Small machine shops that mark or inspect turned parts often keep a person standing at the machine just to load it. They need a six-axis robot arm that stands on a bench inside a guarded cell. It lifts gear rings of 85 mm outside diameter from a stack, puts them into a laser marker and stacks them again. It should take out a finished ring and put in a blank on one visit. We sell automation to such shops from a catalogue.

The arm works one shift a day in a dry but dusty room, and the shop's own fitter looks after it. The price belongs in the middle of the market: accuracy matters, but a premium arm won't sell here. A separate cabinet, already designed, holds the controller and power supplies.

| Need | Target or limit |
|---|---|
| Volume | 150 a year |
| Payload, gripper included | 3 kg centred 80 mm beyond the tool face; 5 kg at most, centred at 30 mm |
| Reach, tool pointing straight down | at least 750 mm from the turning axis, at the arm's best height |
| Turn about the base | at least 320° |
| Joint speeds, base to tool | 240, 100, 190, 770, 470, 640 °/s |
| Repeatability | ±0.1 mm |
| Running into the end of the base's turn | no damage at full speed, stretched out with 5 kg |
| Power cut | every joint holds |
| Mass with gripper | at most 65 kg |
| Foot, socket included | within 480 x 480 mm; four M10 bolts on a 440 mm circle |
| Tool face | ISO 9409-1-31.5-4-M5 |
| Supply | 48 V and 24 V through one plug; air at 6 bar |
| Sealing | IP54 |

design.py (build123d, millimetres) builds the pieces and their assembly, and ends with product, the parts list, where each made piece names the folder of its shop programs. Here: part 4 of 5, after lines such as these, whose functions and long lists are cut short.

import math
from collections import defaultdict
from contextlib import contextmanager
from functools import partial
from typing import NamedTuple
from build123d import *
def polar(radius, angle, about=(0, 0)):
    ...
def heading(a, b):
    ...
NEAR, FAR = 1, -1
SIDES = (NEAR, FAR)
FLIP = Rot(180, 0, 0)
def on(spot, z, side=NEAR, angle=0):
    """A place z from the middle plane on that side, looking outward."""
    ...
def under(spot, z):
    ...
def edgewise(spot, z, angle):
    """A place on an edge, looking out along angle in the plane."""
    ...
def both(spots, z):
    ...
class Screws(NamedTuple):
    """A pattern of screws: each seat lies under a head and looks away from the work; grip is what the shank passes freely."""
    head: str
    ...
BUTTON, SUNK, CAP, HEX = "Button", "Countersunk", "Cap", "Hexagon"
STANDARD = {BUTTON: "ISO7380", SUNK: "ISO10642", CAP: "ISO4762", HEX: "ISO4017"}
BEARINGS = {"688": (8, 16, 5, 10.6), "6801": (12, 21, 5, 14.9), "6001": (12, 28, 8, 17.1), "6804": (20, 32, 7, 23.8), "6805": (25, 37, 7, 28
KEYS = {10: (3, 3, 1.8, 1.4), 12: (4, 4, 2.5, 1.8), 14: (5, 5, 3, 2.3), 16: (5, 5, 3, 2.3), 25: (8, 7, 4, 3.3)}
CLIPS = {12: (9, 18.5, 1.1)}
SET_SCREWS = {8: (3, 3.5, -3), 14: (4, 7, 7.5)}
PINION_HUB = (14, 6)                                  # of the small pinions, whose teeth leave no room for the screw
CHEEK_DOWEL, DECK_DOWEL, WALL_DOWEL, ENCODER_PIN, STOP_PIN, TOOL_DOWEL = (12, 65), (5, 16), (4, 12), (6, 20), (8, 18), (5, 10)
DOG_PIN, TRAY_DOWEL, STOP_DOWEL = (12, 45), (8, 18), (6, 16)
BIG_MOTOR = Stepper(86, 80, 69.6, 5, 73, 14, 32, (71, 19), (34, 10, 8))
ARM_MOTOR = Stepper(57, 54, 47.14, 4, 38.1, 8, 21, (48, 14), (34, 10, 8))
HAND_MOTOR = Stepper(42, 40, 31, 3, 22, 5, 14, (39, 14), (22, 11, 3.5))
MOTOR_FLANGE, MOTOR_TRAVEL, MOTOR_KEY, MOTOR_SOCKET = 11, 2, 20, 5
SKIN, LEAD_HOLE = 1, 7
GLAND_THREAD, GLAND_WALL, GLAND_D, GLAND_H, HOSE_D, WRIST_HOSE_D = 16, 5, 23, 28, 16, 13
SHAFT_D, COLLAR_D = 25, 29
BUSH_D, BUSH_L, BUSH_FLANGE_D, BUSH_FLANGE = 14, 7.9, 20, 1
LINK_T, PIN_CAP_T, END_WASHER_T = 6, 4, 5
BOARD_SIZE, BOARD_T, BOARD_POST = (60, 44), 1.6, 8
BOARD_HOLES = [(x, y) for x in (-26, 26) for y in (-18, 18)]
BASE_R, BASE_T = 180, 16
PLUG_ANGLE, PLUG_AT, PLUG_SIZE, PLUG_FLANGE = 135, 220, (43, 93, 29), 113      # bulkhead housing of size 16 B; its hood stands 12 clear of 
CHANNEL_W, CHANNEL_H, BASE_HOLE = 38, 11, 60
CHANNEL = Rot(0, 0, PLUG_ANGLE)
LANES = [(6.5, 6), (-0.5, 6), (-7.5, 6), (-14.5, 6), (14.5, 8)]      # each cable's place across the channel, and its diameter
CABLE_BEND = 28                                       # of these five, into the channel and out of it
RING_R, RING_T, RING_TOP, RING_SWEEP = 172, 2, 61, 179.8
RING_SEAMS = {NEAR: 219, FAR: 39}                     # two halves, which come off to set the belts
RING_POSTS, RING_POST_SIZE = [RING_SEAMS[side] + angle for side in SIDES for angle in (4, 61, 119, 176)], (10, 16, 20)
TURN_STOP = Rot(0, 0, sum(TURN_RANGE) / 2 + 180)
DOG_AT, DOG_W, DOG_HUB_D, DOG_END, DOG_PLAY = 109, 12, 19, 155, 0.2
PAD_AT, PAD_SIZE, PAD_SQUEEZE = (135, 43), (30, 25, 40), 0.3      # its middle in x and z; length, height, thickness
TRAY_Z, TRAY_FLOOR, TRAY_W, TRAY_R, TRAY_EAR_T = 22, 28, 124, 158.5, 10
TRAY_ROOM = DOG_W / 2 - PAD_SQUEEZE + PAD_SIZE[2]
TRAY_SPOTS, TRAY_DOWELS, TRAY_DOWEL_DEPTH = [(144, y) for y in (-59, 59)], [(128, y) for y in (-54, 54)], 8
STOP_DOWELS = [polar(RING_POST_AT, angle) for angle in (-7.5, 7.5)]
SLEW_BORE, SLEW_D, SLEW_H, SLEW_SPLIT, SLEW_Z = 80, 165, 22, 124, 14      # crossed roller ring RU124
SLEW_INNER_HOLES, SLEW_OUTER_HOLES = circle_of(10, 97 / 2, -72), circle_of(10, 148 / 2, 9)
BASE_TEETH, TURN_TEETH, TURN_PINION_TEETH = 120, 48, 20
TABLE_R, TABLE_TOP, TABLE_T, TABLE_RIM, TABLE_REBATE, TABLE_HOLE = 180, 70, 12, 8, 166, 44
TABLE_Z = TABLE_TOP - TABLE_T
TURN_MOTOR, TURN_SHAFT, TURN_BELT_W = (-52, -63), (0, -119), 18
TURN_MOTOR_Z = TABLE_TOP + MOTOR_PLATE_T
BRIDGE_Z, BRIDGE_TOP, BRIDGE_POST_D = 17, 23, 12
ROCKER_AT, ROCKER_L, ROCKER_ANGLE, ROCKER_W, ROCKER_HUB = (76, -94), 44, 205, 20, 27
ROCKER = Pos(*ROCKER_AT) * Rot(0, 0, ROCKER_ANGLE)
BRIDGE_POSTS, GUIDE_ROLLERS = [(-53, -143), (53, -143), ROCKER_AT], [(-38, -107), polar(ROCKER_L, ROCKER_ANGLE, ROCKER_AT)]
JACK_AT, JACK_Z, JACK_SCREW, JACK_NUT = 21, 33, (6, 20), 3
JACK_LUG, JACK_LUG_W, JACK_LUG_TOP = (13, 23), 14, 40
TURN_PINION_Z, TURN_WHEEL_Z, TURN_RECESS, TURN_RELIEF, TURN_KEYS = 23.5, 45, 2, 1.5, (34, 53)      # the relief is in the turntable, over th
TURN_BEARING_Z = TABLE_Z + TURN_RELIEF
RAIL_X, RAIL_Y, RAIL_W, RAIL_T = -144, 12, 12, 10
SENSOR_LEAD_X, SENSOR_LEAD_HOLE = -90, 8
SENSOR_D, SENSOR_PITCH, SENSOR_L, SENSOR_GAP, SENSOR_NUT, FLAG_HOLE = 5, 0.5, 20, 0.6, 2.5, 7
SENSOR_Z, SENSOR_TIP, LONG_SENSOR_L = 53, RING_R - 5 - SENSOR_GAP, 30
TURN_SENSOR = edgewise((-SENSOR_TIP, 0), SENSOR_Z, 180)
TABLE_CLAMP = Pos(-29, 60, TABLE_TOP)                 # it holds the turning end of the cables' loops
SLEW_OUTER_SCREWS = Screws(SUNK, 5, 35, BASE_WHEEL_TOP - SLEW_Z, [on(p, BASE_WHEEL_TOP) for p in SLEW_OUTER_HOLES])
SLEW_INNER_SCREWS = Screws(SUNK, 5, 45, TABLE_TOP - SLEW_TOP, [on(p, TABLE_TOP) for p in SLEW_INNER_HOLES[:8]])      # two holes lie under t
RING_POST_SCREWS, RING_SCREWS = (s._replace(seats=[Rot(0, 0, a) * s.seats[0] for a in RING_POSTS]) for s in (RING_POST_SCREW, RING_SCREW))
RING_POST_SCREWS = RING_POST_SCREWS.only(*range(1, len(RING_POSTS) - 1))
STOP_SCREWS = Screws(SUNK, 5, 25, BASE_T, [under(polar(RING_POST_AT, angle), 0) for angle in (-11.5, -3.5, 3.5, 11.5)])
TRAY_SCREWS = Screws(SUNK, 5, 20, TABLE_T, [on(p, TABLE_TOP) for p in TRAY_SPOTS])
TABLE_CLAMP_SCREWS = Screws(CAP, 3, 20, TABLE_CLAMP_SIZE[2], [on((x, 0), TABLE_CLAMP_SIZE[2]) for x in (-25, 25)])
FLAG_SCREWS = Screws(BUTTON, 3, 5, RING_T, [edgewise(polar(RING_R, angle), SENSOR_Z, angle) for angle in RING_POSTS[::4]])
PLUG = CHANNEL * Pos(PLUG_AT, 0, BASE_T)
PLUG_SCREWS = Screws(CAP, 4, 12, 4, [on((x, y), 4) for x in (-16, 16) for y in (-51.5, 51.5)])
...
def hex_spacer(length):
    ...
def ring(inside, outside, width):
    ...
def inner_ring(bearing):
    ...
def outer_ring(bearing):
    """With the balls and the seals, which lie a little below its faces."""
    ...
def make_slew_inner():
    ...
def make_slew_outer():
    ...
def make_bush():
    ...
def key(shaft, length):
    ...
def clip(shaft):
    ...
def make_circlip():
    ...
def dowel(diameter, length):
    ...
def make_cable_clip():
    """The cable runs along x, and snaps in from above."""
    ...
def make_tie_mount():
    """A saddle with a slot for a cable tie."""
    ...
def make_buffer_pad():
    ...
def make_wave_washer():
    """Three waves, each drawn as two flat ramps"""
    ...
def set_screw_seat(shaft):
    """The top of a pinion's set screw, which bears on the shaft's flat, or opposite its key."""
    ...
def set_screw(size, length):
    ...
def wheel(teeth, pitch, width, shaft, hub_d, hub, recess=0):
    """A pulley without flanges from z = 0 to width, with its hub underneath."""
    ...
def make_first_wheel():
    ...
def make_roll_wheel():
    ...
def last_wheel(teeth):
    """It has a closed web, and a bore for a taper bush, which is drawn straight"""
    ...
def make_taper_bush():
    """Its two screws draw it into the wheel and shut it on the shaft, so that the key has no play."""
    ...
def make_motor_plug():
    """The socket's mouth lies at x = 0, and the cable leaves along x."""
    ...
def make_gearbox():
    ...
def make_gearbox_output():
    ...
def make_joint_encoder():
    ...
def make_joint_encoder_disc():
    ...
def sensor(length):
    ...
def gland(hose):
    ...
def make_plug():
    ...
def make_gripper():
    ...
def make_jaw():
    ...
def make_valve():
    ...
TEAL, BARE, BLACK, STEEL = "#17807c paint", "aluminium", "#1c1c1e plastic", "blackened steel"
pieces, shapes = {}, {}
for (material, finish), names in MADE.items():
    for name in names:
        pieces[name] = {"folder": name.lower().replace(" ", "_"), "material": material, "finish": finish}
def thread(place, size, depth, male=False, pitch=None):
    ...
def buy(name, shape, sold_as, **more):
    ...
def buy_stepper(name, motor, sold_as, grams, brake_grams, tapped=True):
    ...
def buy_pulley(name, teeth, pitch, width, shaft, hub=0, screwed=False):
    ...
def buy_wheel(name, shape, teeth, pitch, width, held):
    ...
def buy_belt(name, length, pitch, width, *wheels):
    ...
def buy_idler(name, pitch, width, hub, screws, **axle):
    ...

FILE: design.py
def purchases():
    buy_stepper("Turn motor", BIG_MOTOR, "stepper motor NEMA 34, 4.6 N m, 48 V 6 A, with spring-applied brake 3 N m 24 V 8 W and optical encoder with RS-422 outputs", 2400, 400, tapped=False)
    buy_stepper("Main motor", BIG_MOTOR, "stepper motor NEMA 34, 4.6 N m, 48 V 6 A, with tapped flange, spring-applied brake 2.5 N m 24 V 8 W and optical encoder with RS-422 outputs", 2400, 400)
    buy_stepper("Roll motor", ARM_MOTOR, "stepper motor NEMA 23, 1.2 N m, 48 V 2.8 A, with spring-applied brake 0.7 N m 24 V 5 W and optical encoder with RS-422 outputs", 700, 120, tapped=False)
    buy_stepper("Arm motor", ARM_MOTOR, "stepper motor NEMA 23, 1.2 N m, 48 V 2.8 A, with tapped flange, spring-applied brake 0.7 N m 24 V 5 W and optical encoder with RS-422 outputs", 700, 120)
    buy("Motor plug", make_motor_plug(), "keyed plug with latch, 6 poles 9 A, for crimp contacts", finish=BLACK, material="PA6")
    geared = "stepper motor NEMA 17, 0.45 N m, 48 V 1.7 A, with planetary gearbox 10:1, 5 arcmin, spring-applied brake 0.32 N m 24 V 4 W and optical encoder with RS-422 outputs"
    buy_stepper("Flange motor", HAND_MOTOR, geared, 280, 80)
    buy("Gearbox case", make_gearbox(), geared, finish="steel", material="steel", grams=190, threads=[thread(on(p, 0), 3, 8) for p in GEARBOX_HOLES])
    buy("Gearbox output", make_gearbox_output(), geared, finish="steel", material="steel", grams=90)

    buy("Slewing bearing inner ring", make_slew_inner(), "crossed roller bearing RU124, 80 x 165 x 22, sealed", finish="steel", material="steel", grams=1100,
        threads=[thread(on(spot, SLEW_H), 5, SLEW_H) for spot in SLEW_INNER_HOLES])
    buy("Slewing bearing outer ring", make_slew_outer(), "crossed roller bearing RU124, 80 x 165 x 22, sealed", finish="steel", material="steel", grams=1500)
    for size in BEARINGS:
        buy(f"Bearing {size} inner ring", inner_ring(size), f"BEARING {size}")
        buy(f"Bearing {size} outer ring", outer_ring(size), f"BEARING {size}")
    buy("Bush", make_bush(), "flanged polymer plain bearing 12 x 14 x 8", finish="#d9c26a plastic", material="acetal (POM)")
    for shaft, length in ((COUNTER_SEAT_D, COUNTER_KEY), (12, 12), (SECOND_SEAT_D, SECOND_KEY), (SECOND_SEAT_D, LAST_PINION_KEY), (BEND_SEAT_D, 10), (SHAFT_D, CRANK_KEY), (SHAFT_D, LAST_KEY)):
        size = "x".join(map(str, (*KEYS[shaft][:2], length)))
        buy(f"Key {size}", key(shaft, length), f"parallel key DIN 6885 A {size}", finish="steel", material="steel")

    for shaft, (groove, _, _) in CLIPS.items():
        buy(f"E-clip {groove}", clip(shaft), f"DIN6799 {groove}")
    buy("Wave washer", make_wave_washer(), "wave washer for ball bearings {} x {} x {}, 3.2 high, 100 N at 2".format(*WAVE_WASHER), finish=STEEL, material="spring steel", flexible=True)
    buy("Circlip", make_circlip(), "external circlip DIN 471 20 x 1.2", finish=STEEL, material="spring steel")

    buy_pulley("Motor pinion", PINION_TEETH, 5, FIRST_BELT[1], 14, screwed=True)
    buy_pulley("Elbow motor pinion", ELBOW_PINION_TEETH, 5, FIRST_BELT[1], 14, screwed=True)
    buy_pulley("First pinion", FIRST_PINION_TEETH, 5, SECOND_BELT[1], 12, 0.5)
    buy_pulley("Turn pinion", TURN_PINION_TEETH, 5, TURN_BELT_W, 12, 0.5)
    buy_pulley("Second pinion", LAST_PINION_TEETH, 5, LAST_BELT[1], SECOND_SEAT_D)
    buy_pulley("Small pinion", SMALL_PINION_TEETH, 3, WIDE_BELT, COUNTER_SEAT_D)
    buy_pulley("Small motor pinion", SMALL_MOTOR_TEETH, 3, SMALL_BELT, 8, PINION_HUB[1], screwed=True)
    for size, _, _ in SET_SCREWS.values():
        buy(f"Set screw M{size}", set_screw(size, size), f"ISO4026 M{size}x{size}")
    for name, size in (("Rocker screw", JACK_SCREW), ("Flange set screw", FLANGE_LOCK), ("Set screw M5", LOCK_PLUG)):
        buy(name, set_screw(*size), "ISO4026 M{}x{}".format(*size))
    buy("Rocker nut", nut(JACK_SCREW[0], JACK_NUT), f"ISO4035 M{JACK_SCREW[0]}")
    buy_pulley("Bend pulley", BEND_FIRST_TEETH, 3, SMALL_BELT, COUNTER_SEAT_D, BEND_WHEEL_Z - BEND_PINION_Z)
    for name, teeth, pitch, width, shaft, hub_d, hub, recess in (("Turn wheel", TURN_TEETH, 5, FIRST_BELT[1], 12, 17, TURN_RELIEF, TURN_RECESS),
                                                                 ("Second wheel", SECOND_TEETH, 5, SECOND_BELT[1], SECOND_SEAT_D, 30, 1, SECOND_RECESS),
                                                                 ("Roll pulley", ROLL_FIRST_TEETH, 3, SMALL_BELT, COUNTER_SEAT_D, 20, ROLL_FIRST_X - ROLL_PINION_X - WIDE_WHEEL, 0),
                                                                 ("Bend wheel", BEND_TEETH, 3, WIDE_BELT, BEND_SEAT_D, 0, 0, 0)):
        buy_wheel(name, wheel(teeth, pitch, width + 1, shaft, hub_d, hub, recess), teeth, pitch, width, f"bore {shaft} H7 with keyway")
    buy_wheel("First wheel", make_first_wheel(), FIRST_TEETH, 5, FIRST_BELT[1], f"bore 12 with keyway, and {KEY_HOLES} holes of {KEY_HOLE_D}")
    buy_wheel("Roll wheel", make_roll_wheel(), ROLL_TEETH, 3, WIDE_BELT, f"bore {ROLL_SEAT_D} with keyway and recess, and one hole of {FLAG_HOLE}")
    for side in SIDES:
        name = f"{JOINT[side].title()} wheel"
        buy_wheel(name, last_wheel(LAST_TEETH[side]), LAST_TEETH[side], 5, LAST_BELT[1], f"with taper bush 1210 and its screws, bore {SHAFT_D} with keyway")
        buy(f"{name} bush", make_taper_bush(), pieces[name]["bought"], finish=STEEL, material="steel")
    buy_idler("Guide roller", 5, TURN_BELT_W, 1, ROLLER_SCREW)
    buy_idler("Second belt idler", 5, SECOND_BELT[1], 1.5, IDLER_SCREW)
    buy_idler("Last belt idler", 5, LAST_BELT[1], 1, ECCENTRIC_SCREW, foot=LAST_IDLER_FOOT, spigot=IDLER_SPIGOT)
    buy_idler("Roll belt idler", 3, WIDE_BELT, 2, ROLL_IDLER_SCREW)
    buy_idler("Bend belt idler", 3, WIDE_BELT - 1, BEND_WHEEL_Z - FORK_OUT, SMALL_IDLER_SCREW)
    left, right = GUIDE_ROLLERS
    buy_belt("Turn motor belt", 325, 5, FIRST_BELT[1], (TURN_SHAFT, TURN_TEETH), (TURN_MOTOR, PINION_TEETH))
    buy_belt("Turn belt", 650, 5, TURN_BELT_W, (TURN_SHAFT, TURN_PINION_TEETH), (right, 0), ((0, 0), BASE_TEETH), (left, 0))
    buy_belt("Shoulder motor belt", 650, 5, FIRST_BELT[1], (MOTOR_AXIS, PINION_TEETH), (FIRST_AXIS, FIRST_TEETH))
    buy_belt("Elbow motor belt", 665, 5, FIRST_BELT[1], (MOTOR_AXIS, ELBOW_PINION_TEETH), (FIRST_AXIS, FIRST_TEETH))
    buy_belt("Second belt", 430, 5, SECOND_BELT[1], (SECOND_AXIS, SECOND_TEETH), (SECOND_IDLER, 0), (FIRST_AXIS, FIRST_PINION_TEETH))
    buy_belt("Shoulder belt", 475, 5, LAST_BELT[1], (SECOND_AXIS, LAST_PINION_TEETH), (CRANK_AXIS, LAST_TEETH[NEAR]), (LAST_IDLER[NEAR], 0))
    buy_belt("Elbow belt", 475, 5, LAST_BELT[1], (SECOND_AXIS, LAST_PINION_TEETH), (SHOULDER, LAST_TEETH[FAR]), (LAST_IDLER[FAR], 0))
    counter = (0, ROLL_Y - COUNTER_Y)
    buy_belt("Roll motor belt", 174, 3, SMALL_BELT, ((0, ROLL_Y - ROLL_MOTOR_Y), SMALL_MOTOR_TEETH), (counter, ROLL_FIRST_TEETH))
    buy_belt("Roll belt", 225, 3, WIDE_BELT, ((0, 0), ROLL_TEETH), (counter, SMALL_PINION_TEETH), (ROLL_IDLER, 0))
    buy_belt("Bend motor belt", 246, 3, SMALL_BELT, (BEND_MOTOR, SMALL_MOTOR_TEETH), (BEND_COUNTER, BEND_FIRST_TEETH))
    buy_belt("Bend belt", 450, 3, WIDE_BELT, (BEND_COUNTER, SMALL_PINION_TEETH), ((0, 0), BEND_TEETH), (BEND_IDLER, 0))

    buy("Joint encoder", make_joint_encoder(), "optical incremental kit encoder 5 V, 10000 lines with index, RS-422 outputs", finish=BLACK, material="PBT-GF30", grams=30)
    buy("Joint encoder disc", make_joint_encoder_disc(), "optical incremental kit encoder 5 V, 10000 lines with index, RS-422 outputs", finish="steel", material="aluminium", grams=5,
        threads=[thread(ENCODER_SET_SCREW, 3, 3)])
    for name, length in (("Reference switch", SENSOR_L), ("Long reference switch", LONG_SENSOR_L)):
        buy(name, sensor(length), f"inductive proximity switch M5 x 0.5 x {length}, 24 V, 1 mm on all metals", finish="steel", material="stainless steel",
            threads=[thread(Pos(), SENSOR_D, length, True, SENSOR_PITCH)])
    for name, hose in (("Hose gland", HOSE_D), ("Wrist hose gland", WRIST_HOSE_D)):
        buy(name, gland(hose), f"conduit gland M16 x 1.5 for corrugated hose NW {hose - 3}", finish="#9aa3a6 plastic", material="PA6", threads=[thread(Pos(), GLAND_THREAD, GLAND_WALL, True)])
    buy("Plug housing", make_plug(), "industrial socket in bulkhead housing 16 B, 46 poles and earth, 16 A", finish="#8c9092 paint", material="aluminium", grams=220)
    for name, length in (("Board spacer", BOARD_POST), ("Tip spacer", TIP_FACE - FLANK_T - FORK_OUT), ("Middle spacer", MID_FACE - FLANK_T - FORK_OUT)):
        buy(name, hex_spacer(length), f"hexagon spacer M3 x {length}, male and female", finish="zinc steel", material="steel", threads=[thread(Pos(), 3, 5, True), thread(Pos(0, 0, length), 3, 6)])
    buy("Nut M3", nut(3, 2.4), "ISO4032 M3")
    buy("Nut M5", nut(5, 4.7), "ISO4032 M5")
    buy("Switch nut", nut(SENSOR_D, SENSOR_NUT), "ISO4035 M5x0.5")
    buy("Grommet", make_grommet(), "cable grommet 7 x 4 for 1 mm sheet", finish="black rubber", material="rubber EPDM")
    for name, size in (("Dowel", TOOL_DOWEL), ("Cheek dowel", CHEEK_DOWEL), ("Deck dowel", DECK_DOWEL), ("Wall dowel", WALL_DOWEL), ("Encoder pin", ENCODER_PIN),
                       ("Dog pin", DOG_PIN), ("Tray dowel", TRAY_DOWEL), ("Stop dowel", STOP_DOWEL)):
        buy(name, dowel(*size), "ISO2338 {}x{}".format(*size))
    buy("Stop pin", dowel(*STOP_PIN), "hardened dowel pin ISO 8734 {} m6 x {}, type A".format(*STOP_PIN), finish="steel", material="bearing steel 100Cr6")
    length = ELBOW_IN + STOP_PIN[1] - ELBOW_FACE
    buy("Stop sleeve", ring(STOP_PIN[0] - 0.3, STOP_SLEEVE_D, length), f"polyurethane buffer sleeve {STOP_PIN[0]} x {STOP_SLEEVE_D} x {length}, 95 Shore A", finish="black rubber", material="TPE")
    buy("Buffer pad", make_buffer_pad(), "polyurethane buffer block {} x {} x {}, 95 Shore A".format(*PAD_SIZE), finish="black rubber", material="TPU")
    buy("Cable clip", make_cable_clip(), "snap-in cable clip for 8 mm, with a lug for M3", finish=BLACK, material="PA6")
    buy("Tie mount", make_tie_mount(), "cable tie mount for a screw M3", finish="white plastic", material="PA6")
    buy("Washer M4", ring(*WASHER_SIZE), "ISO7089 M4", finish="stainless steel")
    gripper = "pneumatic parallel gripper with a double-acting cylinder of 16 mm bore, 6 mm stroke a jaw, 60 N at 6 bar"
    buy("Gripper", make_gripper(), gripper, finish="#c9ccce paint", material="aluminium", grams=130)
    buy("Gripper jaw", make_jaw(), gripper, finish="steel", material="steel", grams=18, threads=[thread(seat * Pos(0, 0, -FINGER_SCREWS.grip), FINGER_SCREWS.size, 7) for seat in FINGER_SCREWS.seats])
    buy("Valve", make_valve(), "solenoid valve 5/2, 24 V 1 W", finish=BLACK, material="PA6-GF30", grams=35)


# ---------------------------------------------------------------- putting it together

places, bodies, joins = defaultdict(list), defaultdict(list, ground=[]), []
steps = [[]]
PLUS_X, MINUS_X, PLUS_Y, MINUS_Y, PLUS_Z, MINUS_Z = (1, 0, 0), (-1, 0, 0), (0, 1, 0), (0, -1, 0), (0, 0, 1), (0, 0, -1)


def direction(frame, way):
    return [round(v, 5) for v in ((frame * Pos(*way)).position - frame.position).normalized()]


def copy_of(piece, place, body):
    places[piece].append(place)
    bodies[body].append(f"{piece}-{len(places[piece])}")
    return bodies[body][-1]


def put(piece, place, body, way=PLUS_Z, travel=60, **joined):
    """One copy, which comes in along way in its own coordinates; press=copy or glue=copy joins it."""
    name = copy_of(piece, place, body)
    steps[-1].append({"put": [name], "from": direction(place, way), "travel": travel})
    joins.extend([name, other, how] for how, other in joined.items())
    return name


def way_in(frame, moves):
    """A way round corners; the moves lead from the place outward."""
    return [[math.hypot(*move) * v for v in direction(frame, move)] for move in moves]


def put_round(piece, place, body, *moves):
    steps[-1].append({"put": [copy_of(piece, place, body)], "path": way_in(place, moves)})


def put_all(piece, seats, body, way=PLUS_Z, travel=60):
    """Many copies; those that come from one side make one step."""
    rows = defaultdict(list)
    for place in seats:
        rows[tuple(direction(place, way))].append(copy_of(piece, place, body))
    steps[-1].extend({"put": names, "from": list(way), "travel": travel} for way, names in rows.items())


def put_unit(frame, way, travel, *parts):
    """The parts (piece, place, body) of one bought unit."""
    names = [copy_of(*part) for part in parts]
    steps[-1].append({"put": names, "from": direction(frame, way), "travel": travel})
    return names


def fasten(frame, body, *patterns):
    for screws in patterns:
        if screws.name not in pieces:
            grade, finish = (" 10.9", "zinc steel") if screws.name in HIGH_TENSILE else ("", "stainless steel")
            buy(screws.name, screw(*screws[:3]), f"{STANDARD[screws.head]} M{screws.size}x{screws.length}{grade}", finish=finish)
        put_all(screws.name, screws.moved(frame).seats, body, travel=screws.length + 8)


@contextmanager
def group(name, frame, way, travel):
    steps.append([])
    yield
    built = steps.pop()
    steps[-1] += [{"group": name, "steps": built}, {"put": [f"@{name}"], "from": direction(frame, way), "travel": travel}]


@contextmanager
def group_round(name, frame, *moves):
    steps.append([])
    yield
    built = steps.pop()
    steps[-1] += [{"group": name, "steps": built}, {"put": [f"@{name}"], "path": way_in(frame, moves)}]


def put_bearing(size, mouth, housing, fixed, turning):
    """A bearing, pressed into the seat at mouth."""
    place = mouth * Pos(0, 0, -BEARINGS[size][2])
    inner, outer = put_unit(place, PLUS_Z, 20, (f"Bearing {size} inner ring", place, turning), (f"Bearing {size} outer ring", place, fixed))
    joins.append([outer, housing, "press"])
    return inner


def press_bearing(size, shoulder, shaft, fixed, turning, travel=20):
    """A bearing, pressed along its shaft as far as shoulder, which looks toward the shaft's end."""
    inner, outer = put_unit(shoulder, PLUS_Z, travel, (f"Bearing {size} inner ring", shoulder, turning), (f"Bearing {size} outer ring", shoulder, fixed))
    joins.append([inner, shaft, "press"])
    return outer


def put_wall_dowels(frame, spots, z, wall, body):
    for place in both(spots, z - WALL_DOWEL[1] / 2):
        put("Wall dowel", frame * place, body, travel=12, press=wall)


def put_key(shaft, length, place, body):
    return put("Key " + "x".join(map(str, (*KEYS[shaft][:2], length))), place, body, PLUS_X, 10)


def put_pinion(piece, place, body, shaft):
    put(piece, place, body, travel=30)
    put(f"Set screw M{SET_SCREWS[shaft][0]}", place * set_screw_seat(shaft), body, travel=14)


def put_clip(shaft, place, body, shaft_copy):
    put(f"E-clip {CLIPS[shaft][0]}", place, body, PLUS_X, shaft, snap=shaft_copy)


def put_belt(piece, place, body):
    # An endless belt is looped over its wheels while one end of each shaft is open, and tensioned later
    steps[-1].append({"put": [copy_of(piece, place, body)], "in_place": "wound"})


def put_idler(piece, place, body, screws):
    put(piece, place, body, travel=30)
    fasten(place, body, screws)


def put_cable_bush(hole, length, place, body, wall):
    name = f"Cable bush {hole}x{length}"
    buy(name, cable_bush(hole, length), f"collared cable bush {hole} x {hole - 2} x {length}", finish=BLACK, material="PA6")
    put(name, place, body, travel=length + 4, press=wall)


def put_switch(tip, nut_seat, body, way=MINUS_Z):
    """A reference switch, set to its gap by its thread and locked by a nut."""
    put("Reference switch", tip, body, way, SENSOR_L + 2)
    put("Switch nut", nut_seat, body, travel=SENSOR_L - 6)


def put_motor(name, motor, face, fixed, turning, sockets):
    """sockets: the angles at which those of brake and encoder look out."""
    back = face * Pos(0, 0, -motor.length)
    put_unit(face, MINUS_Z, 60, (f"{name} stator", face, fixed), (f"{name} rotor", face, turning), (f"{name} brake", back * Rot(0, 0, sockets[0]), fixed),
             (f"{name} encoder", back * Pos(0, 0, -motor.brake[1]) * Rot(0, 0, sockets[1]), fixed))


def motor_plugs():
    """The brakes of the three large motors, each with the mouth of its socket."""
    diameter, length = BIG_MOTOR.brake
    return [(f"{piece}-{k + 1}", place * Pos(diameter / 2 + MOTOR_SOCKET, 0, -length / 2)) for piece in ("Turn motor brake", "Main motor brake") for k, place in enumerate(places[piece])]


def put_board(place, body):
    put_all("Board spacer", [place * Pos(*spot) for spot in BOARD_HOLES], body, travel=15)
    put("Encoder board", place * Pos(0, 0, BOARD_POST), body, travel=12)
    fasten(place, body, Screws(BUTTON, 3, 6, BOARD_T, [on(spot, BOARD_POST + BOARD_T) for spot in BOARD_HOLES]))


def put_bush(place, link, body):
    put("Bush", place, body, MINUS_Z, 15, press=link)


def put_cap(place, body):
    put("Pin cap", place, body, travel=8)
    fasten(place, body, PIN_CAP_SCREW)


def layer(frame, z, thickness, side):
    """The place of a flat piece that was drawn on the near side from z on, or of its twin on the far side."""
    return frame if side == NEAR else frame * Pos(0, 0, -2 * z - thickness)


def outward(side):
    return PLUS_Z if side == NEAR else MINUS_Z


HAND = {NEAR: "Near", FAR: "Far"}
JOINT = {NEAR: "shoulder", FAR: "elbow"}
COUPLERS = {NEAR: "near coupler", FAR: "far coupler"}
CRANK = HOUSING * Pos(*CRANK_AXIS) * Rot(0, 0, CRANK_ANGLE)
DISC = HOUSING * Pos(*SHOULDER)
ORIGIN = (0, 0)


def fit_base():
    plate = put("Base plate", Pos(), "ground")
    put_cable_bush(BASE_HOLE, SLEW_Z - 1 - CHANNEL_H, on(ORIGIN, SLEW_Z - 1), "ground", plate)
    put("Cable clamp", CHANNEL, "ground", MINUS_Z, 20)
    fasten(CHANNEL, "ground", CLAMP_SCREWS)
    for angle in RING_POSTS[1:-1]:
        put("Ring post", Rot(0, 0, angle), "ground")
    fasten(Pos(), "ground", RING_POST_SCREWS)
    with group("turn stop", Pos(), PLUS_Z, 40):
        stop = put("Turn stop", TURN_STOP, "ground")
        for spot in STOP_DOWELS:
            put("Stop dowel", TURN_STOP * under(spot, BASE_T + STOP_DOWEL[1] / 2), "ground", travel=12, press=stop)
    fasten(TURN_STOP, "ground", STOP_SCREWS)
    put_unit(Pos(), PLUS_Z, 60, ("Slewing bearing inner ring", Pos(0, 0, SLEW_Z), "housing"), ("Slewing bearing outer ring", Pos(0, 0, SLEW_Z), "ground"))
    put("Base wheel", Pos(), "ground")
    fasten(Pos(), "ground", SLEW_OUTER_SCREWS)
    put("Turntable hub", Pos(), "housing")


def fit_base_ring():
    for side in SIDES:
        with group(f"{HAND[side].lower()} base ring", Pos(), (*polar(1, RING_SEAMS[side] + 90), 0), 260):
            put(f"{HAND[side]} base ring", Pos(), "ground")
            flag = FLAG_SCREWS.side(side)
            fasten(Pos(), "ground", flag)
            put("Nut M3", flag.seats[0] * Pos(0, 0, -RING_T - 2.45), "ground", MINUS_Z, 10)
    fasten(Pos(), "ground", RING_SCREWS)
    put("Plug housing", PLUG, "ground")
    fasten(PLUG, "ground", PLUG_SCREWS)


def fit_turntable():
    with group("turntable", Pos(), PLUS_Z, 80):
        table = put("Turntable", Pos(), "housing")
        put_cable_bush(TABLE_HOLE, 8, on(ORIGIN, TABLE_TOP), "housing", table)
        put_cable_bush(SENSOR_LEAD_HOLE, TABLE_T, on((SENSOR_LEAD_X, 0), TABLE_TOP), "housing", table)
        put("Cross wall", HOUSING, "housing", PLUS_Y)
        put("Cross wall", HOUSING * Pos(sum(WALL_X), 0) * Rot(0, 180, 0), "housing", PLUS_Y)
        fasten(HOUSING, "housing", WALL_FEET)
        put_board(HOUSING * HOUSING_BOARD, "housing")
        with group("sensor rail", Pos(), MINUS_Z, 30):
            put("Sensor rail", Pos(), "housing")
            put("Long reference switch", TURN_SENSOR, "housing", travel=LONG_SENSOR_L + 2)
            put("Switch nut", edgewise((RAIL_X - RAIL_W / 2, 0), SENSOR_Z, 180), "housing", travel=SENSOR_L)
        fasten(Pos(), "housing", RAIL_SCREWS)
        with group("buffer", Pos(), MINUS_Z, 30):
            tray = put("Buffer tray", Pos(), "housing")
            put("Dog pin", on((DOG_AT, 0), TRAY_Z), "housing", travel=20, press=tray)
            for spot in TRAY_DOWELS:
                put("Tray dowel", on(spot, TABLE_Z + TRAY_DOWEL_DEPTH - TRAY_DOWEL[1]), "housing", travel=15, press=tray)
            put("Turn dog", Pos(), "housing", travel=45)
            for way in (-1, 1):
                put("Buffer pad", edgewise((PAD_AT[0], way * TRAY_ROOM), PAD_AT[1], -90 * way), "housing", PLUS_X, 35, glue=tray)
        fasten(Pos(), "housing", TRAY_SCREWS)
        put("Table clamp", TABLE_CLAMP, "housing", travel=20)
        fasten(TABLE_CLAMP, "housing", TABLE_CLAMP_SCREWS)
        face = under(TURN_MOTOR, TURN_MOTOR_Z)
        put("Motor plate", face, "housing", MINUS_Z)
        put_motor("Turn motor", BIG_MOTOR, face, "housing", "turn rotor", (-90, -90))
        put_all("Nut M5", [seat * Pos(0, 0, -TURN_MOTOR_SCREWS.grip) * FLIP for seat in TURN_MOTOR_SCREWS.seats], "housing", travel=15)
        fasten(Pos(), "housing", TURN_MOTOR_SCREWS)
        put_pinion("Motor pinion", under(TURN_MOTOR, TURN_WHEEL_Z + FIRST_BELT[1] + 2), "turn rotor", BIG_MOTOR.shaft)
        with group("turn countershaft", Pos(), MINUS_Z, 30):
            axis, body = Pos(*TURN_SHAFT), "turn countershaft"
            shaft = put("Turn shaft", axis, body)
            for z in TURN_KEYS:
                put_key(12, 12, axis * Pos(0, 0, z), body)
            put("Turn wheel", axis * under(ORIGIN, TABLE_Z), body, MINUS_Z, 40, press=shaft)
            put("Turn pinion", axis * Pos(0, 0, TURN_PINION_Z), body, MINUS_Z, 40, press=shaft)
            joins.append([press_bearing("6001", on(TURN_SHAFT, TURN_BEARING_Z), shaft, "housing", body), table, "glue"])
            press_bearing("6801", under(TURN_SHAFT, BRIDGE_TOP), shaft, "housing", body)
        # Both belts go on before the bridge closes the countershaft; the long one drops over the base wheel with the turntable
        put_belt("Turn motor belt", Pos(0, 0, TURN_WHEEL_Z + 0.5), "housing")
        put_belt("Turn belt", Pos(0, 0, TURN_PINION_Z + 1.5), "housing")
        put_all("Bridge post", [Pos(*spot, BRIDGE_TOP) for spot in BRIDGE_POSTS], "housing", MINUS_Z)
        fasten(Pos(), "housing", BRIDGE_TOP_SCREWS)
        with group("rocker", Pos(), MINUS_Z, 45):
            put("Rocker", ROCKER, "housing")
            put_idler("Guide roller", on(GUIDE_ROLLERS[1], BRIDGE_TOP), "housing", ROLLER_SCREW)
        with group("bridge", Pos(), MINUS_Z, 40):
            put("Bridge", Pos(), "housing")
            put_idler("Guide roller", on(GUIDE_ROLLERS[0], BRIDGE_TOP), "housing", ROLLER_SCREW)
        fasten(Pos(), "housing", BRIDGE_SCREWS)
    fasten(Pos(), "housing", SLEW_INNER_SCREWS)
    put("Rocker screw", JACK * Pos(0, 0, ROCKER_W / 2 + JACK_SCREW[1] - JACK_LUG[1]), "housing", travel=22)      # it tensions the turn belt, now that this lies on the base wheel
    put("Rocker nut", JACK, "housing", travel=10)


def fit_elbow_linkage():
    shaft = put("Shoulder shaft", DISC, "elbow crank")
    put_key(SHAFT_D, CRANK_KEY, DISC * Pos(0, 0, DISC_KEY_Z), "elbow crank")
    with group("crank disc", DISC, PLUS_Z, 90):
        crank_disc = put("Crank disc", DISC, "elbow crank", press=shaft)
        put("Disc pin", HOUSING * Pos(*PIN_Q), "elbow crank", press=crank_disc)
    put("Disc spacer", DISC * Pos(0, 0, DISC_T / 2 + DISC_HUB), "elbow crank", travel=70)
    for side in SIDES:
        with group(f"{HAND[side].lower()} C link", HOUSING, outward(side), 40):
            link = put("C link", layer(HOUSING * Pos(*PIN_P, C_LINK_Z), C_LINK_Z, LINK_T, side), "C links")
            for spot in (PIN_P, PIN_Q):
                put_bush(HOUSING * on(spot, C_LINK_Z, side), link, "C links")
        put_cap(HOUSING * on(PIN_Q, C_LINK_Z + LINK_T + 1, side), "elbow crank")
    put("Relay sleeve", HOUSING * Pos(*PIN_P, BUSH_FLANGE + 0.05 - C_LINK_Z), "rods", PLUS_Y, 40)
    put("Relay pin", HOUSING * Pos(*PIN_P), "rods")
    for side in SIDES:
        with group(f"{HAND[side].lower()} relay link", HOUSING, outward(side), 40):
            link = put("Relay link", layer(HOUSING * Pos(*PIN_R, RELAY_Z), RELAY_Z, LINK_T, side), "relay")
            for spot in (PIN_R, PIN_P):
                put_bush(HOUSING * on(spot, RELAY_Z, side), link, "relay")
            put("Relay stub", HOUSING * on(PIN_R, 0, side), "upper arm", travel=20)
            put_cap(HOUSING * on(PIN_R, RELAY_Z - BUSH_FLANGE - 0.1, side) * FLIP, "upper arm")
    for side in SIDES:
        place = HOUSING * on(PIN_P, 0, side, heading(PIN_P, PIN_T))
        with group(f"{HAND[side].lower()} rod", HOUSING, outward(side), 30):
            put_bush(HOUSING * on(PIN_T, ROD_Z, side), put("Rod", place, "rods"), "rods")
        fasten(place, "rods", ROD_PIN_SCREWS.side(NEAR))
    put("Tail sleeve", HOUSING * Pos(*PIN_T, BUSH_FLANGE + 0.05 - ROD_Z), "elbow body", PLUS_Y, 40)
    put("Tail pin", HOUSING * Pos(*PIN_T), "elbow body", travel=80)
    put_all("Tail spacer", [HOUSING * on(PIN_T, ROD_Z + ROD_T + 0.1, side) for side in SIDES], "elbow body", travel=15)

def fit_roll_drive():
    body, roll, counter = "elbow body", ELBOW * axial(0), ELBOW * axial(0, COUNTER_Y)
    back, width = NOSE_WALL[1], BEARINGS["6805"][2]
    nose = put("Nose wall", ELBOW, body)
    put_wall_dowels(ELBOW, ELBOW_DOWELS, ELBOW_IN, nose, body)
    put_bearing("6805", roll * Pos(0, 0, back), nose, body, "forearm")
    put("Wave washer", roll * under(ORIGIN, NOSE_BOSS + width + WAVE_ROOM), body, travel=15)
    with group("roll shaft", roll, MINUS_Z, 70):
        put("Roll shaft", roll, "forearm")
        front = roll * Pos(0, 0, NOSE_BOSS)
        put_unit(front, PLUS_Z, 60, ("Bearing 6805 inner ring", front, "forearm"), ("Bearing 6805 outer ring", front, body))
        put("Roll spacer", front * Pos(0, 0, width), "forearm")
    with group("roll countershaft", counter, PLUS_Z, 40):
        shaft = put("Roll countershaft", counter, "roll countershaft")
        collar = back - BEARINGS["6001"][2]
        press_bearing("6001", counter * under(ORIGIN, collar - COUNTER_COLLAR), shaft, body, "roll countershaft")
        press_bearing("6001", counter * on(ORIGIN, collar), shaft, body, "roll countershaft", 45)
        put_key(COUNTER_SEAT_D, COUNTER_KEY, counter * Pos(0, 0, ROLL_COUNTER_KEYS[0]), "roll countershaft")
        put("Small pinion", counter * Pos(0, 0, ROLL_PINION_X), "roll countershaft", travel=35, press=shaft)
    put_switch(roll * on(ROLL_SENSOR, ROLL_WHEEL_X - SENSOR_GAP), roll * on(ROLL_SENSOR, back), body, PLUS_Z)
    put_key(ROLL_SEAT_D, 10, roll * Pos(0, 0, ROLL_KEY_X), "forearm")
    put("Retainer", ELBOW, body, PLUS_X, 40)
    fasten(ELBOW, body, RETAINER_SCREWS)
    put_idler("Roll belt idler", ELBOW * ROLL_IDLER_FOOT, body, ROLL_IDLER_SCREW)
    put("Roll wheel", roll * Pos(0, 0, ROLL_WHEEL_X), "forearm", travel=40)
    put("End washer", roll * Pos(0, 0, ROLL_WASHER_X), "forearm", travel=20)
    fasten(roll * Pos(0, 0, ROLL_WASHER_X), "forearm", END_SCREW)
    put_belt("Roll belt", roll * Pos(0, 0, ROLL_WHEEL_X + 0.5), body)
    put_key(COUNTER_SEAT_D, COUNTER_KEY, counter * Pos(0, 0, ROLL_COUNTER_KEYS[1]), "roll countershaft")
    put("Roll pulley", counter * Pos(0, 0, ROLL_FIRST_X), "roll countershaft", travel=30, press=shaft)


def fit_elbow_plate(side):
    with group(f"{HAND[side].lower()} elbow plate", ELBOW, outward(side), 40):
        plate = put(f"{HAND[side]} elbow plate", ELBOW, "elbow body")
        stub = put("Elbow stub", ELBOW * on(ORIGIN, 0, side), "elbow body", MINUS_Z, 50)
        fasten(ELBOW, "elbow body", STUB_SCREWS.side(side))
        put("Stop pin", ELBOW * on(STOP_PIN_AT, ELBOW_IN, side), "elbow body", travel=20, press=plate)
        if side == FAR:
            put("Encoder pin", ELBOW * on(ORIGIN, ARM_OUT + 7 - ENCODER_PIN[1] / 2, side), "elbow body", travel=20, press=stub)
            put("Lead guard", ELBOW, "elbow body", travel=20)
            fasten(ELBOW, "elbow body", upper_screws(FAR, FAR))


def fit_elbow_body():
    body = "elbow body"
    with group("elbow body", ELBOW, PLUS_Z, 120):
        fit_roll_drive()
        fit_elbow_plate(NEAR)
        put("Motor wall", ELBOW, body, MINUS_Y, 110)
        with group_round("roll motor", ELBOW, (0, 15, 0), (15, 0, 0), (0, 95, 0)):
            face = ELBOW * axial(MOTOR_WALL[1], ROLL_MOTOR_Y, 180)
            put_motor("Roll motor", ARM_MOTOR, face, body, "roll rotor", (135, 90))
            put_pinion("Small motor pinion", face * Pos(0, 0, ARM_MOTOR.reach - SMALL_WHEEL), "roll rotor", ARM_MOTOR.shaft)
        put_belt("Roll motor belt", ELBOW * axial(ROLL_FIRST_X + 0.5), body)
        fasten(ELBOW, body, ROLL_MOTOR_SCREWS)
        with group("tail block", ELBOW, MINUS_Z, 90):
            put("Tail block", ELBOW, body)
            put_board(ELBOW * ELBOW_BOARD, body)
        fasten(ELBOW, body, ELBOW_WALL_SCREWS.side(NEAR), upper_screws(NEAR, NEAR))
    fit_elbow_plate(FAR)
    fasten(ELBOW, body, ELBOW_WALL_SCREWS.side(FAR), TAIL_PIN_SCREWS)
    for side, stop_pin in zip(SIDES, ("Stop pin-1", "Stop pin-2")):
        put(f"{HAND[side]} elbow skin", layer(ELBOW, ELBOW_OUT, SKIN, side), body, outward(side), 40)
        put("Stop sleeve", ELBOW * on(STOP_PIN_AT, ELBOW_FACE, side), body, travel=15, press=stop_pin)
        put("Elbow spacer", ELBOW * on(ORIGIN, ELBOW_OUT, side), body, travel=30)
    with group("elbow belly", ELBOW, MINUS_Y, 40):
        put("Grommet", ELBOW * edgewise((ELBOW_CABLE_HOLE[0], 0), ELBOW_CABLE_HOLE[1], 90), body, travel=10, snap=put("Elbow belly", ELBOW, body))
    put("Nose skin", ELBOW, body, MINUS_X, 40)
    put("Tail skin", ELBOW, body, (1, 1, 0), 30)
    put("Block lid", ELBOW, body, PLUS_Y, 30)
    put_all("Tie mount", [ELBOW * place for place in TIE_MOUNTS], body, travel=15)
    fasten(ELBOW, body, ELBOW_SKIN_SCREWS, BLOCK_SKIN_SCREW, BELLY_SCREWS, CHIN_SCREWS, NOSE_SCREWS, TAIL_SKIN_SCREWS, TIE_MOUNT_SCREWS, LID_SCREWS)


def fit_shoulder_linkage():
    """Shaft and stub lie in one V-block while the cranks are pressed onto their pin, which brings them in line."""
    body = "shoulder crank"
    crank_pin = put("Crank pin", HOUSING * Pos(*PIN_B), body)
    for side in SIDES:
        place = CRANK * on(ORIGIN, 0, side)
        with group(f"{HAND[side].lower()} crank", place, PLUS_Z, 40):
            shaft = put("Crank shaft" if side == NEAR else "Crank stub", place, body)
            put_key(SHAFT_D, CRANK_KEY, place * Pos(0, 0, CRANK_KEY_Z), body)
            joins.append([put("Crank", place, body, MINUS_Z, 30, press=shaft), crank_pin, "press"])
            put("End washer", place * under(ORIGIN, CRANK_Z), body, travel=20)
            fasten(place * under(ORIGIN, CRANK_Z), body, END_SCREW)
    for side in SIDES:
        with group(COUPLERS[side], HOUSING, outward(side), 30):
            link = put(f"{HAND[side]} coupler", HOUSING * Pos(*PIN_A), COUPLERS[side])
            for spot, turning, journal in ((PIN_A, "upper arm", "Lever pin-1"), (PIN_B, body, crank_pin)):
                joins.append([put_bearing("6801", HOUSING * on(spot, COUPLER_Z + LINK_T, side), link, COUPLERS[side], turning), journal, "press"])
            if side == NEAR:
                put("Lever pin", HOUSING * Pos(*PIN_A), "upper arm", MINUS_Z, 20)
        put_cap(HOUSING * on(PIN_B, COUPLER_Z + LINK_T + 1, side), body)
    for side in SIDES:
        put("Lever", ARM * LEVER * on(ORIGIN, 0, side), "upper arm", travel=20)
    fasten(ARM * LEVER, "upper arm", LEVER_PIN_SCREWS)


def fit_arm_plate(side):
    body = "upper arm"
    with group(f"{HAND[side].lower()} arm plate", ARM, outward(side), 100):
        plate = put(f"{HAND[side]} arm plate", ARM, body)
        put_bearing("6805", ARM * on(ORIGIN, ARM_OUT, side), plate, body, "elbow crank")
    fasten(ARM, body, RELAY_STUB_SCREWS.side(side))
    fasten(ARM * LEVER, body, LEVER_SCREWS.side(side))


def fit_upper_arm():
    body = "upper arm"
    fit_arm_plate(NEAR)
    put_round("Arm web", ARM, body, (0, 0, -3), (-90, 0, 0))
    fit_arm_plate(FAR)
    fasten(ARM, body, WEB_SCREWS, WEB_FACE_SCREW, ARM_FLAG_SCREW)
    for side in SIDES:
        head = ARM * HEAD * (Pos() if side == NEAR else Rot(0, 180, 0))
        with group(f"{HAND[side].lower()} elbow bearing", head, PLUS_Z, 30):
            put_bearing("6805", head * under(ORIGIN, ARM_OUT), put("Elbow bearing plate", head, body), body, "elbow body")
        fasten(head, body, HEAD_SCREWS.side(NEAR))
        put("Arm skin", layer(ARM, ARM_OUT, SKIN, side), body, outward(side), 20)
        put("Arm spacer", DISC * on(ORIGIN, ARM_OUT, side), "elbow crank", travel=90)
    put("Arm front", ARM, body, MINUS_X, 30)
    fasten(ARM, body, ARM_SKIN_SCREWS, ARM_FRONT_SCREWS)
    near, far = ARM * HEAD, ARM * HEAD * Rot(0, 180, 0)
    put("Elbow bearing skin", near, body, travel=20)
    put("Elbow cap", near, body, travel=20)
    fasten(near, body, HEAD_SKIN_SCREWS, ARM_CAP_SCREWS)
    put("Encoder skin", far, body, travel=20)
    face = far * Pos(0, 0, HEAD_FACE)
    put_unit(face, PLUS_Z, 30, ("Joint encoder", face, body), ("Joint encoder disc", face, "elbow body"))
    put("Set screw M3", face * ENCODER_SET_SCREW, "elbow body", travel=20)
    put_cable_bush(LEAD_HOLE, HEAD_FACE - ARM_IN, far * on(ARM_CABLE_HOLE, HEAD_FACE), body, "Elbow bearing plate-2")
    fasten(face, body, JOINT_ENCODER_SCREWS)
    put("Encoder frame", far, body, travel=40)
    put("Encoder lid", far, body, travel=20)
    fasten(near, body, ENCODER_BOX_SCREWS)


def fit_tower():
    """Linkages, elbow body and upper arm, closed in by the inner plates and the deck."""
    with group("tower", HOUSING, PLUS_Y, 60):
        fit_elbow_linkage()
        fit_elbow_body()
        with group("shoulder linkage", HOUSING, MINUS_Y, 200):
            fit_shoulder_linkage()
        fit_upper_arm()
        for side in SIDES:
            with group(f"{HAND[side].lower()} inner plate", HOUSING, outward(side), 90):
                plate = put(f"{HAND[side]} inner plate", HOUSING, "housing")
                put_bearing("6805", HOUSING * on(SHOULDER, GAP, side) * FLIP, plate, "housing", "elbow crank")
                put_bearing("6805", HOUSING * on(CRANK_AXIS, GAP, side) * FLIP, plate, "housing", "shoulder crank")
                for spot in CHEEK_DOWELS:
                    put("Cheek dowel", HOUSING * on(spot, INNER_BACK - CHEEK_DOWEL_DEPTH, side), "housing", travel=15, press=plate)
                for frame, turn in zip(POST_FRAMES, POST_TURNS):
                    put("Cheek post", HOUSING * frame * on(ORIGIN, turn * side * POST_MIDDLE, turn), "housing", outward(side * turn), 20)
                fasten(HOUSING, "housing", INNER_POST_SCREWS.side(side), GAP_SCREWS.side(side))
                put("Eccentric", HOUSING * last_idler(side, side), "housing", MINUS_Z, 20)
                put_idler("Last belt idler", HOUSING * last_idler(side, side), "housing", ECCENTRIC_SCREW)
                if side == NEAR:
                    put_switch(HOUSING * under(ARM_SENSOR, ARM_SENSOR_Z), HOUSING * under(ARM_SENSOR, GAP), "housing")
        with group("deck", HOUSING, MINUS_Y, 30):
            deck = put("Deck", HOUSING, "housing")
            for place in CHEEK_CABLE_HOLES:
                put_cable_bush(CHEEK_CABLE_D, DECK_TOP - DECK_Z, HOUSING * place, "housing", deck)
            fasten(HOUSING, "housing", EARTH_SCREWS)
            put_all("Nut M5", [HOUSING * seat * Pos(0, 0, -EARTH_SCREWS.grip) * FLIP for seat in EARTH_SCREWS.seats], "housing", travel=15)
            for place in DECK_DOWELS:
                put("Deck dowel", HOUSING * place * Pos(0, 0, -DECK_DOWEL_DEPTH), "housing", travel=15, press=deck)
        fasten(HOUSING, "housing", CHEEK_FEET)
    fasten(HOUSING, "housing", *[DECK_SCREWS.only(k) for k in range(len(DECK_SCREWS.seats))])


def fit_cheek(side):
    """The three belts of the shoulder (near) or the elbow (far)."""
    joint, at = JOINT[side], lambda spot, z: HOUSING * on(spot, z, side)
    crank, first, second = f"{joint} crank", f"{joint} first shaft", f"{joint} second shaft"
    driven = (CRANK if side == NEAR else DISC) * on(ORIGIN, 0, side)
    on_first = lambda z: HOUSING * on(FIRST_AXIS, z, side, SECOND_IDLER_ANGLE)
    flat = lambda band: layer(HOUSING * Pos(0, 0, band[0]), *band, side)
    put("Inner wheel spacer", driven * Pos(0, 0, GAP + 7), crank, travel=70)
    put_key(SHAFT_D, LAST_KEY, driven * Pos(0, 0, belt_middle(LAST_BELT)), crank)
    put_unit(driven, PLUS_Z, 70, *[(f"{joint.title()} {part}", driven * Pos(0, 0, z), crank) for part, z in (("wheel", LAST_BELT[0]), ("wheel bush", TAPER_BUSH_Z))])
    put("Outer wheel spacer", driven * Pos(0, 0, TAPER_BUSH_Z + TAPER_BUSH_L), crank)
    with group(f"{joint} second shaft", HOUSING, outward(side), 70):
        shaft = put("Second shaft", at(SECOND_AXIS, 0), second)
        put_key(SECOND_SEAT_D, LAST_PINION_KEY, at(SECOND_AXIS, belt_middle(LAST_BELT)), second)
        put_key(SECOND_SEAT_D, SECOND_KEY, at(SECOND_AXIS, SECOND_KEY_Z), second)
        put("Second pinion", at(SECOND_AXIS, LAST_BELT[0] - 1.5), second, MINUS_Z, 50, press=shaft)
        put("Second wheel", at(SECOND_AXIS, sum(SECOND_BELT) + 0.5) * FLIP, second, MINUS_Z, 40, press=shaft)
        press_bearing("6001", at(SECOND_AXIS, INNER_BACK) * FLIP, shaft, "housing", second)
        press_bearing("6001", at(SECOND_AXIS, OUTER), shaft, "housing", second)
        put_belt(f"{joint.title()} belt", flat(LAST_BELT), "housing")      # it slides over the last wheel as the shaft goes in
    with group(f"{joint} first shaft", HOUSING, outward(side), 90):
        shaft = put("First shaft", on_first(0), first)
        put_key(12, 12, on_first(belt_middle(SECOND_BELT)), first)
        put("First pinion", on_first(OUTER - 0.5) * FLIP, first, MINUS_Z, 50, press=shaft)
        press_bearing("688", on_first(INNER_BACK) * FLIP, shaft, "housing", first)
        press_bearing("6001", on_first(OUTER), shaft, "housing", first, 40)
    put_belt("Second belt", flat(SECOND_BELT), "housing")
    with group(f"{HAND[side].lower()} outer plate", HOUSING, outward(side), 140):
        plate = put(f"{HAND[side]} outer plate", HOUSING, "housing")
        put_bearing("6805", at(DRIVEN_AXIS[side], OUTER) * FLIP, plate, "housing", crank)
        put_idler("Second belt idler", HOUSING * second_idler(side), "housing", IDLER_SCREW)
        put_motor("Main motor", BIG_MOTOR, at(MOTOR_AXIS, OUTER), "housing", f"{joint} rotor", (MAIN_SOCKET_ANGLE * side, 180))
        fasten(HOUSING, "housing", MOTOR_SCREWS.side(side))
        if side == FAR:
            for place in cable_clips(FAR):
                put("Cable clip", HOUSING * place, "housing", travel=15)
                fasten(HOUSING * place, "housing", CABLE_CLIP_SCREW)
    fasten(HOUSING, "housing", OUTER_SCREWS.side(side))
    put_key(12, 12, on_first((OUTER_FACE + FIRST_END) / 2), first)
    put("Side skin", layer(HOUSING, OUTER_FACE, SKIN, side), "housing", outward(side), 30)
    fasten(HOUSING, "housing", SIDE_SKIN_SCREWS.side(side))
    put("First wheel", on_first(OUTER_FACE + 3), first, travel=30)
    put_clip(12, on_first(FIRST_END), first, shaft)
    put_pinion("Motor pinion" if side == NEAR else "Elbow motor pinion", at(MOTOR_AXIS, FIRST_BELT[0] - 1.5), f"{joint} rotor", BIG_MOTOR.shaft)
    put_belt(f"{joint.title()} motor belt", flat(FIRST_BELT), "housing")
    put("Cover frame", layer(HOUSING, SIDE_FACE, COVER_T, side), "housing", outward(side), 30)
    lid = put("Cover lid", layer(HOUSING, SIDE_FACE + COVER_T, SKIN, side), "housing", outward(side), 20)
    fasten(HOUSING, "housing", COVER_SCREWS.side(side))
    put("Motor cap", at(MOTOR_AXIS, SIDE_FACE + COVER_T + SKIN), "housing", travel=20, glue=lid)      # bonded


def fit_hatch():
    """The plugs come in from the rear of the gap, and down through the hatch."""
    for socket, place in motor_plugs():
        way = [spot.position for spot in (place, place * Pos(PLUG_NOSE + 3, 0), *[HOUSING * Pos(*spot) for spot in PLUG_WAY])]
        plug = copy_of("Motor plug", place, "housing")
        steps[-1].append({"put": [plug], "path": [tuple(b - a) for a, b in zip(way, way[1:])]})
        joins.append([plug, socket, "snap"])
    put_round("Hatch cover", HOUSING, "housing", (0, 3, 0), (200, 0, 0))
    fasten(HOUSING, "housing", HATCH_SCREWS)


def fit_wraps():
    with group_round("rear wrap", HOUSING, (1, 6, 0), (140, 140, 0)):
        put("Rear wrap", HOUSING, "housing")
        for piece, frame, screws in (("Gland plate", HOUSING * CHEEK_GLAND, GLAND_PLATE_SCREWS), ("Service cover", HOUSING * SERVICE, SERVICE_SCREWS)):
            put(piece, frame, "housing", travel=20)
            fasten(frame, "housing", screws)
            put_all("Nut M3", [frame * seat * Pos(0, 0, -screws.grip - 2.4) for seat in screws.seats], "housing", MINUS_Z, 10)
        put("Hose gland", HOUSING * CHEEK_GLAND * Pos(0, 0, GLAND_PLATE_T), "housing", travel=20)
    put("Front wrap", HOUSING, "housing", (-1, 1, 0), 60)
    for side in SIDES:
        fasten(HOUSING, "housing", REAR_WRAP_SCREWS.side(side), FRONT_WRAP_SCREWS.side(side))


def fit_wrist():
    body, face = "wrist", WRIST * Location(Plane((0, BLOCK_FROM, 0), x_dir=(1, 0, 0), z_dir=(0, 1, 0)))
    motor = face * Pos(0, 0, -GEARBOX_L)
    back = motor * Pos(0, 0, -HAND_MOTOR.length)
    put("Wrist block", WRIST, body)
    with group("tool flange", TOOL, PLUS_Z, 90):
        flange = put("Tool flange", TOOL, "flange")
        press_bearing("6804", TOOL * under(ORIGIN, BLOCK_TO - FLANGE_Y), flange, body, "flange", 90)
    press_bearing("6804", TOOL * under(ORIGIN, REAR_BEARING_Y + BEARINGS["6804"][2] - FLANGE_Y), flange, body, "flange")
    circlip = copy_of("Circlip", TOOL * under(ORIGIN, REAR_BEARING_Y - FLANGE_Y), "flange")
    steps[-1].append({"put": [circlip], "in_place": "opened"})
    joins.append([circlip, flange, "snap"])
    put_switch(WRIST * FLANGE_SENSOR, WRIST * edgewise((SENSOR_STEP[0], FLANGE_SENSOR_Y), 0, 0), body)
    put_unit(face, MINUS_Z, 40, ("Gearbox case", face, body), ("Gearbox output", face, "flange"), ("Flange motor stator", motor, body),
             ("Flange motor rotor", motor, "flange rotor"), ("Flange motor brake", back, body), ("Flange motor encoder", back * Pos(0, 0, -HAND_MOTOR.brake[1]), body))
    fasten(WRIST, body, GEARBOX_SCREWS)
    steps[-1][-1]["travel"] = BLOCK_TO - BLOCK_FROM + 20
    put_all("Flange set screw", [WRIST * place for place in FLANGE_LOCKS], "flange", travel=25)
    put("Set screw M5", WRIST * LOCK_PLUG_SEAT, body, travel=10)
    put_cable_bush(HOOD_HOLE_D, 7, WRIST * HOOD_HOLE, body, put("Wrist hood", WRIST, body, MINUS_Y, 140))
    for side in SIDES:
        put("Wrist drive stub" if side == NEAR else "Wrist stub", WRIST * on(ORIGIN, 0, side), body, travel=20)
        put(f"{HAND[side]} wrist cheek", WRIST, body, outward(side), 40)
    put("Wrist lid", WRIST, body, MINUS_Y, 20)
    put("Wrist box", WRIST, body, PLUS_X, 20)
    fasten(WRIST, body, WRIST_STUB_SCREWS, WRIST_CHEEK_SCREWS, WRIST_LID_SCREWS, WRIST_BOX_SCREWS, HOOD_SCREW)
    put_all("Set screw M4", [WRIST * place for place in CHEEK_PLUGS], body, travel=10)
    put("Wrist hose gland", WRIST * WRIST_GLAND, body, travel=20)


def fit_fork_plate(side):
    with group(f"{HAND[side].lower()} fork plate", FOREARM, outward(side), 90):
        plate = put(f"{HAND[side]} fork plate", FOREARM, "forearm")
        put_bearing("6804", FOREARM * on(ORIGIN, FORK_IN, side) * FLIP, plate, "forearm", "wrist")
        if side == FAR:
            with group("bend motor", FOREARM, PLUS_Z, 60):
                put_motor("Arm motor", ARM_MOTOR, FOREARM * on(BEND_MOTOR, FORK_IN, FAR), "forearm", "bend rotor", (180, 180))
                put_pinion("Small motor pinion", FOREARM * on(BEND_MOTOR, BEND_WHEEL_Z, FAR), "bend rotor", ARM_MOTOR.shaft)
            fasten(FOREARM, "forearm", BEND_MOTOR_SCREWS)
            with group("fork wall", FOREARM, PLUS_Z, 20):
                put_wall_dowels(FOREARM, FORK_DOWELS[:1], FORK_IN, put("Fork wall", FOREARM, "forearm"), "forearm")
                put_switch(FOREARM * BEND_SENSOR, FOREARM * edgewise((FORK_WALL[1], BEND_SENSOR.position.Y), BEND_SENSOR.position.Z, 0), "forearm")
        else:
            put_idler("Bend belt idler", FOREARM * on(BEND_IDLER, FORK_OUT, angle=90), "forearm", SMALL_IDLER_SCREW)
    fasten(FOREARM, "forearm", FORK_SCREWS.side(side))

def fit_forearm():
    body, counter = "forearm", FOREARM * Pos(*BEND_COUNTER)
    with group("root wall", FOREARM, MINUS_X, 20):
        put_wall_dowels(FOREARM, FORK_DOWELS[1:], FORK_IN, put("Root wall", FOREARM, body), body)
    fasten(FOREARM, body, ROOT_SCREWS)
    fit_fork_plate(FAR)
    with group("bend countershaft", counter, PLUS_Z, 70):
        shaft = put("Bend countershaft", counter, "bend countershaft")
        for side in SIDES:
            press_bearing("6801", counter * on(ORIGIN, FORK_IN, side), shaft, body, "bend countershaft", 30)
    with group("wrist", FOREARM, PLUS_Z, 90):
        fit_wrist()
    fit_fork_plate(NEAR)
    for side, piece, z in ((NEAR, "Small pinion", BEND_PINION_Z), (FAR, "Bend pulley", BEND_WHEEL_Z)):      # the press bears on the shaft's other end
        put_key(COUNTER_SEAT_D, COUNTER_KEY, counter * on(ORIGIN, BEND_KEY_Z, side), "bend countershaft")
        put(piece, counter * on(ORIGIN, z, side), "bend countershaft", travel=20, press=shaft)
    put_key(BEND_SEAT_D, 10, WRIST * Pos(0, 0, BEND_KEY_Z), "wrist")
    put("Bend wheel", WRIST * Pos(0, 0, BEND_WHEEL_Z), "wrist", travel=20, press="Wrist drive stub-1")
    put_belt("Bend belt", FOREARM * Pos(0, 0, BEND_WHEEL_Z + 0.5), body)
    put_belt("Bend motor belt", FOREARM * Pos(0, 0, -BEND_WHEEL_Z - 1.5 - SMALL_BELT), body)
    for piece, spots in (("Tip spacer", TIP_SPACERS), ("Middle spacer", MID_SPACERS)):
        put_all(piece, [FOREARM * seat for seat in both(spots, FORK_OUT)], body, travel=15)
    for side in SIDES:
        put(f"{HAND[side]} flank", FOREARM, body, outward(side), 30)
        cap = FOREARM * (Pos() if side == NEAR else FLIP)
        put("Wrist cap", cap, body, travel=10)
        fasten(cap, body, WRIST_CAP_SCREWS)
    put_round("Forearm belly", FOREARM, body, (-48, 0, 0), (0, -220, 0))
    with group("forearm top", FOREARM, PLUS_Y, 12):
        put_cable_bush(HOSE_BOX_HOLE_D, SKIN, FOREARM * edgewise((HOSE_BOX_HOLE, FORK_R), 0, -90), body, put("Forearm top", FOREARM, body))
        put("Hose box", FOREARM, body, PLUS_Y, 20)
        fasten(FOREARM, body, HOSE_BOX_SCREWS)
        put("Hose gland", FOREARM * TOP_GLAND, body, travel=20)
        put("Wrist hose gland", FOREARM * FORWARD_GLAND, body, travel=20)
    fasten(FOREARM, body, FLANK_SCREWS, FORK_BELLY_SCREWS, FORK_TOP_SCREWS)
    put_all("Hose gland", [ELBOW * BLOCK_GLAND, ELBOW * ELBOW_GLAND], "elbow body", travel=20)


JAWS = {f"{which} gripper, {HAND[side].lower()} jaw": TOOL * Pos(x, 0, TOOL_T) * Rot(0, 0, 90 + 90 * side) * Pos(0, JAW_AT, JAW_TOP)
        for which, x in zip(("first", "second"), GRIPPERS) for side in SIDES}


def fit_gripper():
    put("Dowel", TOOL * Pos(FLANGE_CIRCLE / 2, 0, -5), "flange", travel=20)
    put("Tool plate", TOOL, "flange", travel=20)
    fasten(TOOL, "flange", TOOL_SCREWS)
    for which, x, valve in zip(("first", "second"), GRIPPERS, VALVES):
        foot = TOOL * Pos(x, 0, TOOL_T)
        put_unit(foot, PLUS_Z, 40, ("Gripper", foot, "flange"), *[("Gripper jaw", place, name) for name, place in JAWS.items() if name.startswith(which)])
        fasten(foot, "flange", GRIPPER_SCREWS)
        put("Valve", TOOL * Pos(valve, 0, TOOL_T), "flange", travel=40)
        fasten(TOOL * Pos(valve, 0, TOOL_T), "flange", VALVE_SCREWS)
    for name, place in JAWS.items():
        put("Finger", place, name, travel=20)
        put_all("Washer M4", [place * seat * Pos(0, 0, -WASHER_SIZE[2]) for seat in FINGER_SCREWS.seats], name, travel=10)
        fasten(place, name, FINGER_SCREWS)


def hinge(name, fixed, place, limits=None, moves=None):
    joint = {"name": name, "type": "hinge", "on": fixed, "moves": moves or name, "at": tuple(place.position), "axis": direction(place, PLUS_Z)}
    return {**joint, "range": limits} if limits else joint


def pivot(spot):
    return HOUSING * Pos(*spot)


def run(body, frame, *points):
    """A stretch of cable that lies fast on one body; a point may bring its direction as three more numbers."""
    return [(body, (frame * Pos(*p[:3])).position, Vector(direction(frame, p[3:])) if p[3:] else None) for p in points]


def mouth(body, gland, way):
    """A hose leaves its gland (1) or enters it (-1)."""
    return run(body, gland, *[(0, 0, z, 0, 0, way) for z in (10, GLAND_H)][::way])


def plugged(body, board, socket):
    """A lead comes down into a socket of an encoder board."""
    return run(body, board, *[(*socket, BOARD_POST + BOARD_T + z, 0, 0, -1) for z in (12, 0)])


def cable(diameter, finish, *runs):
    stations = [station for stretch in runs for station in stretch]
    spots = [spot for _, spot, _ in stations]
    chords = [(b - a).normalized() for a, b in zip(spots, spots[1:])]
    ways = [(a + b).normalized() for a, b in zip(chords[:1] + chords, chords + chords[-1:])]
    return {"d": diameter, "finish": finish, "through": [[body, tuple(spot), tuple(way or smooth)] for (body, spot, way), smooth in zip(stations, ways)]}


def from_plug(k):
    """From the socket along lane k of the channel under the base, through the clamp, and up the slewing bearing's bore."""
    lane, centre = LANES[k][0], CHANNEL_H - LANES[k][1] / 2 + CABLE_BEND
    edge = math.sqrt((BASE_HOLE / 2 - 1) ** 2 - lane ** 2)
    bends = [(polar(CABLE_BEND, angle, (x, centre)), polar(1, angle - 90)) for x, angles in ((PLUG_AT - 16, (0, -45, -90)), (edge, (-90, -135, -180))) for angle in angles]
    return run("ground", CHANNEL, *[(x, lane, z, dx, 0, dz) for (x, z), (dx, dz) in bends]) + run("housing", CHANNEL, (edge - CABLE_BEND, lane, TABLE_TOP, 0, 0, 1))
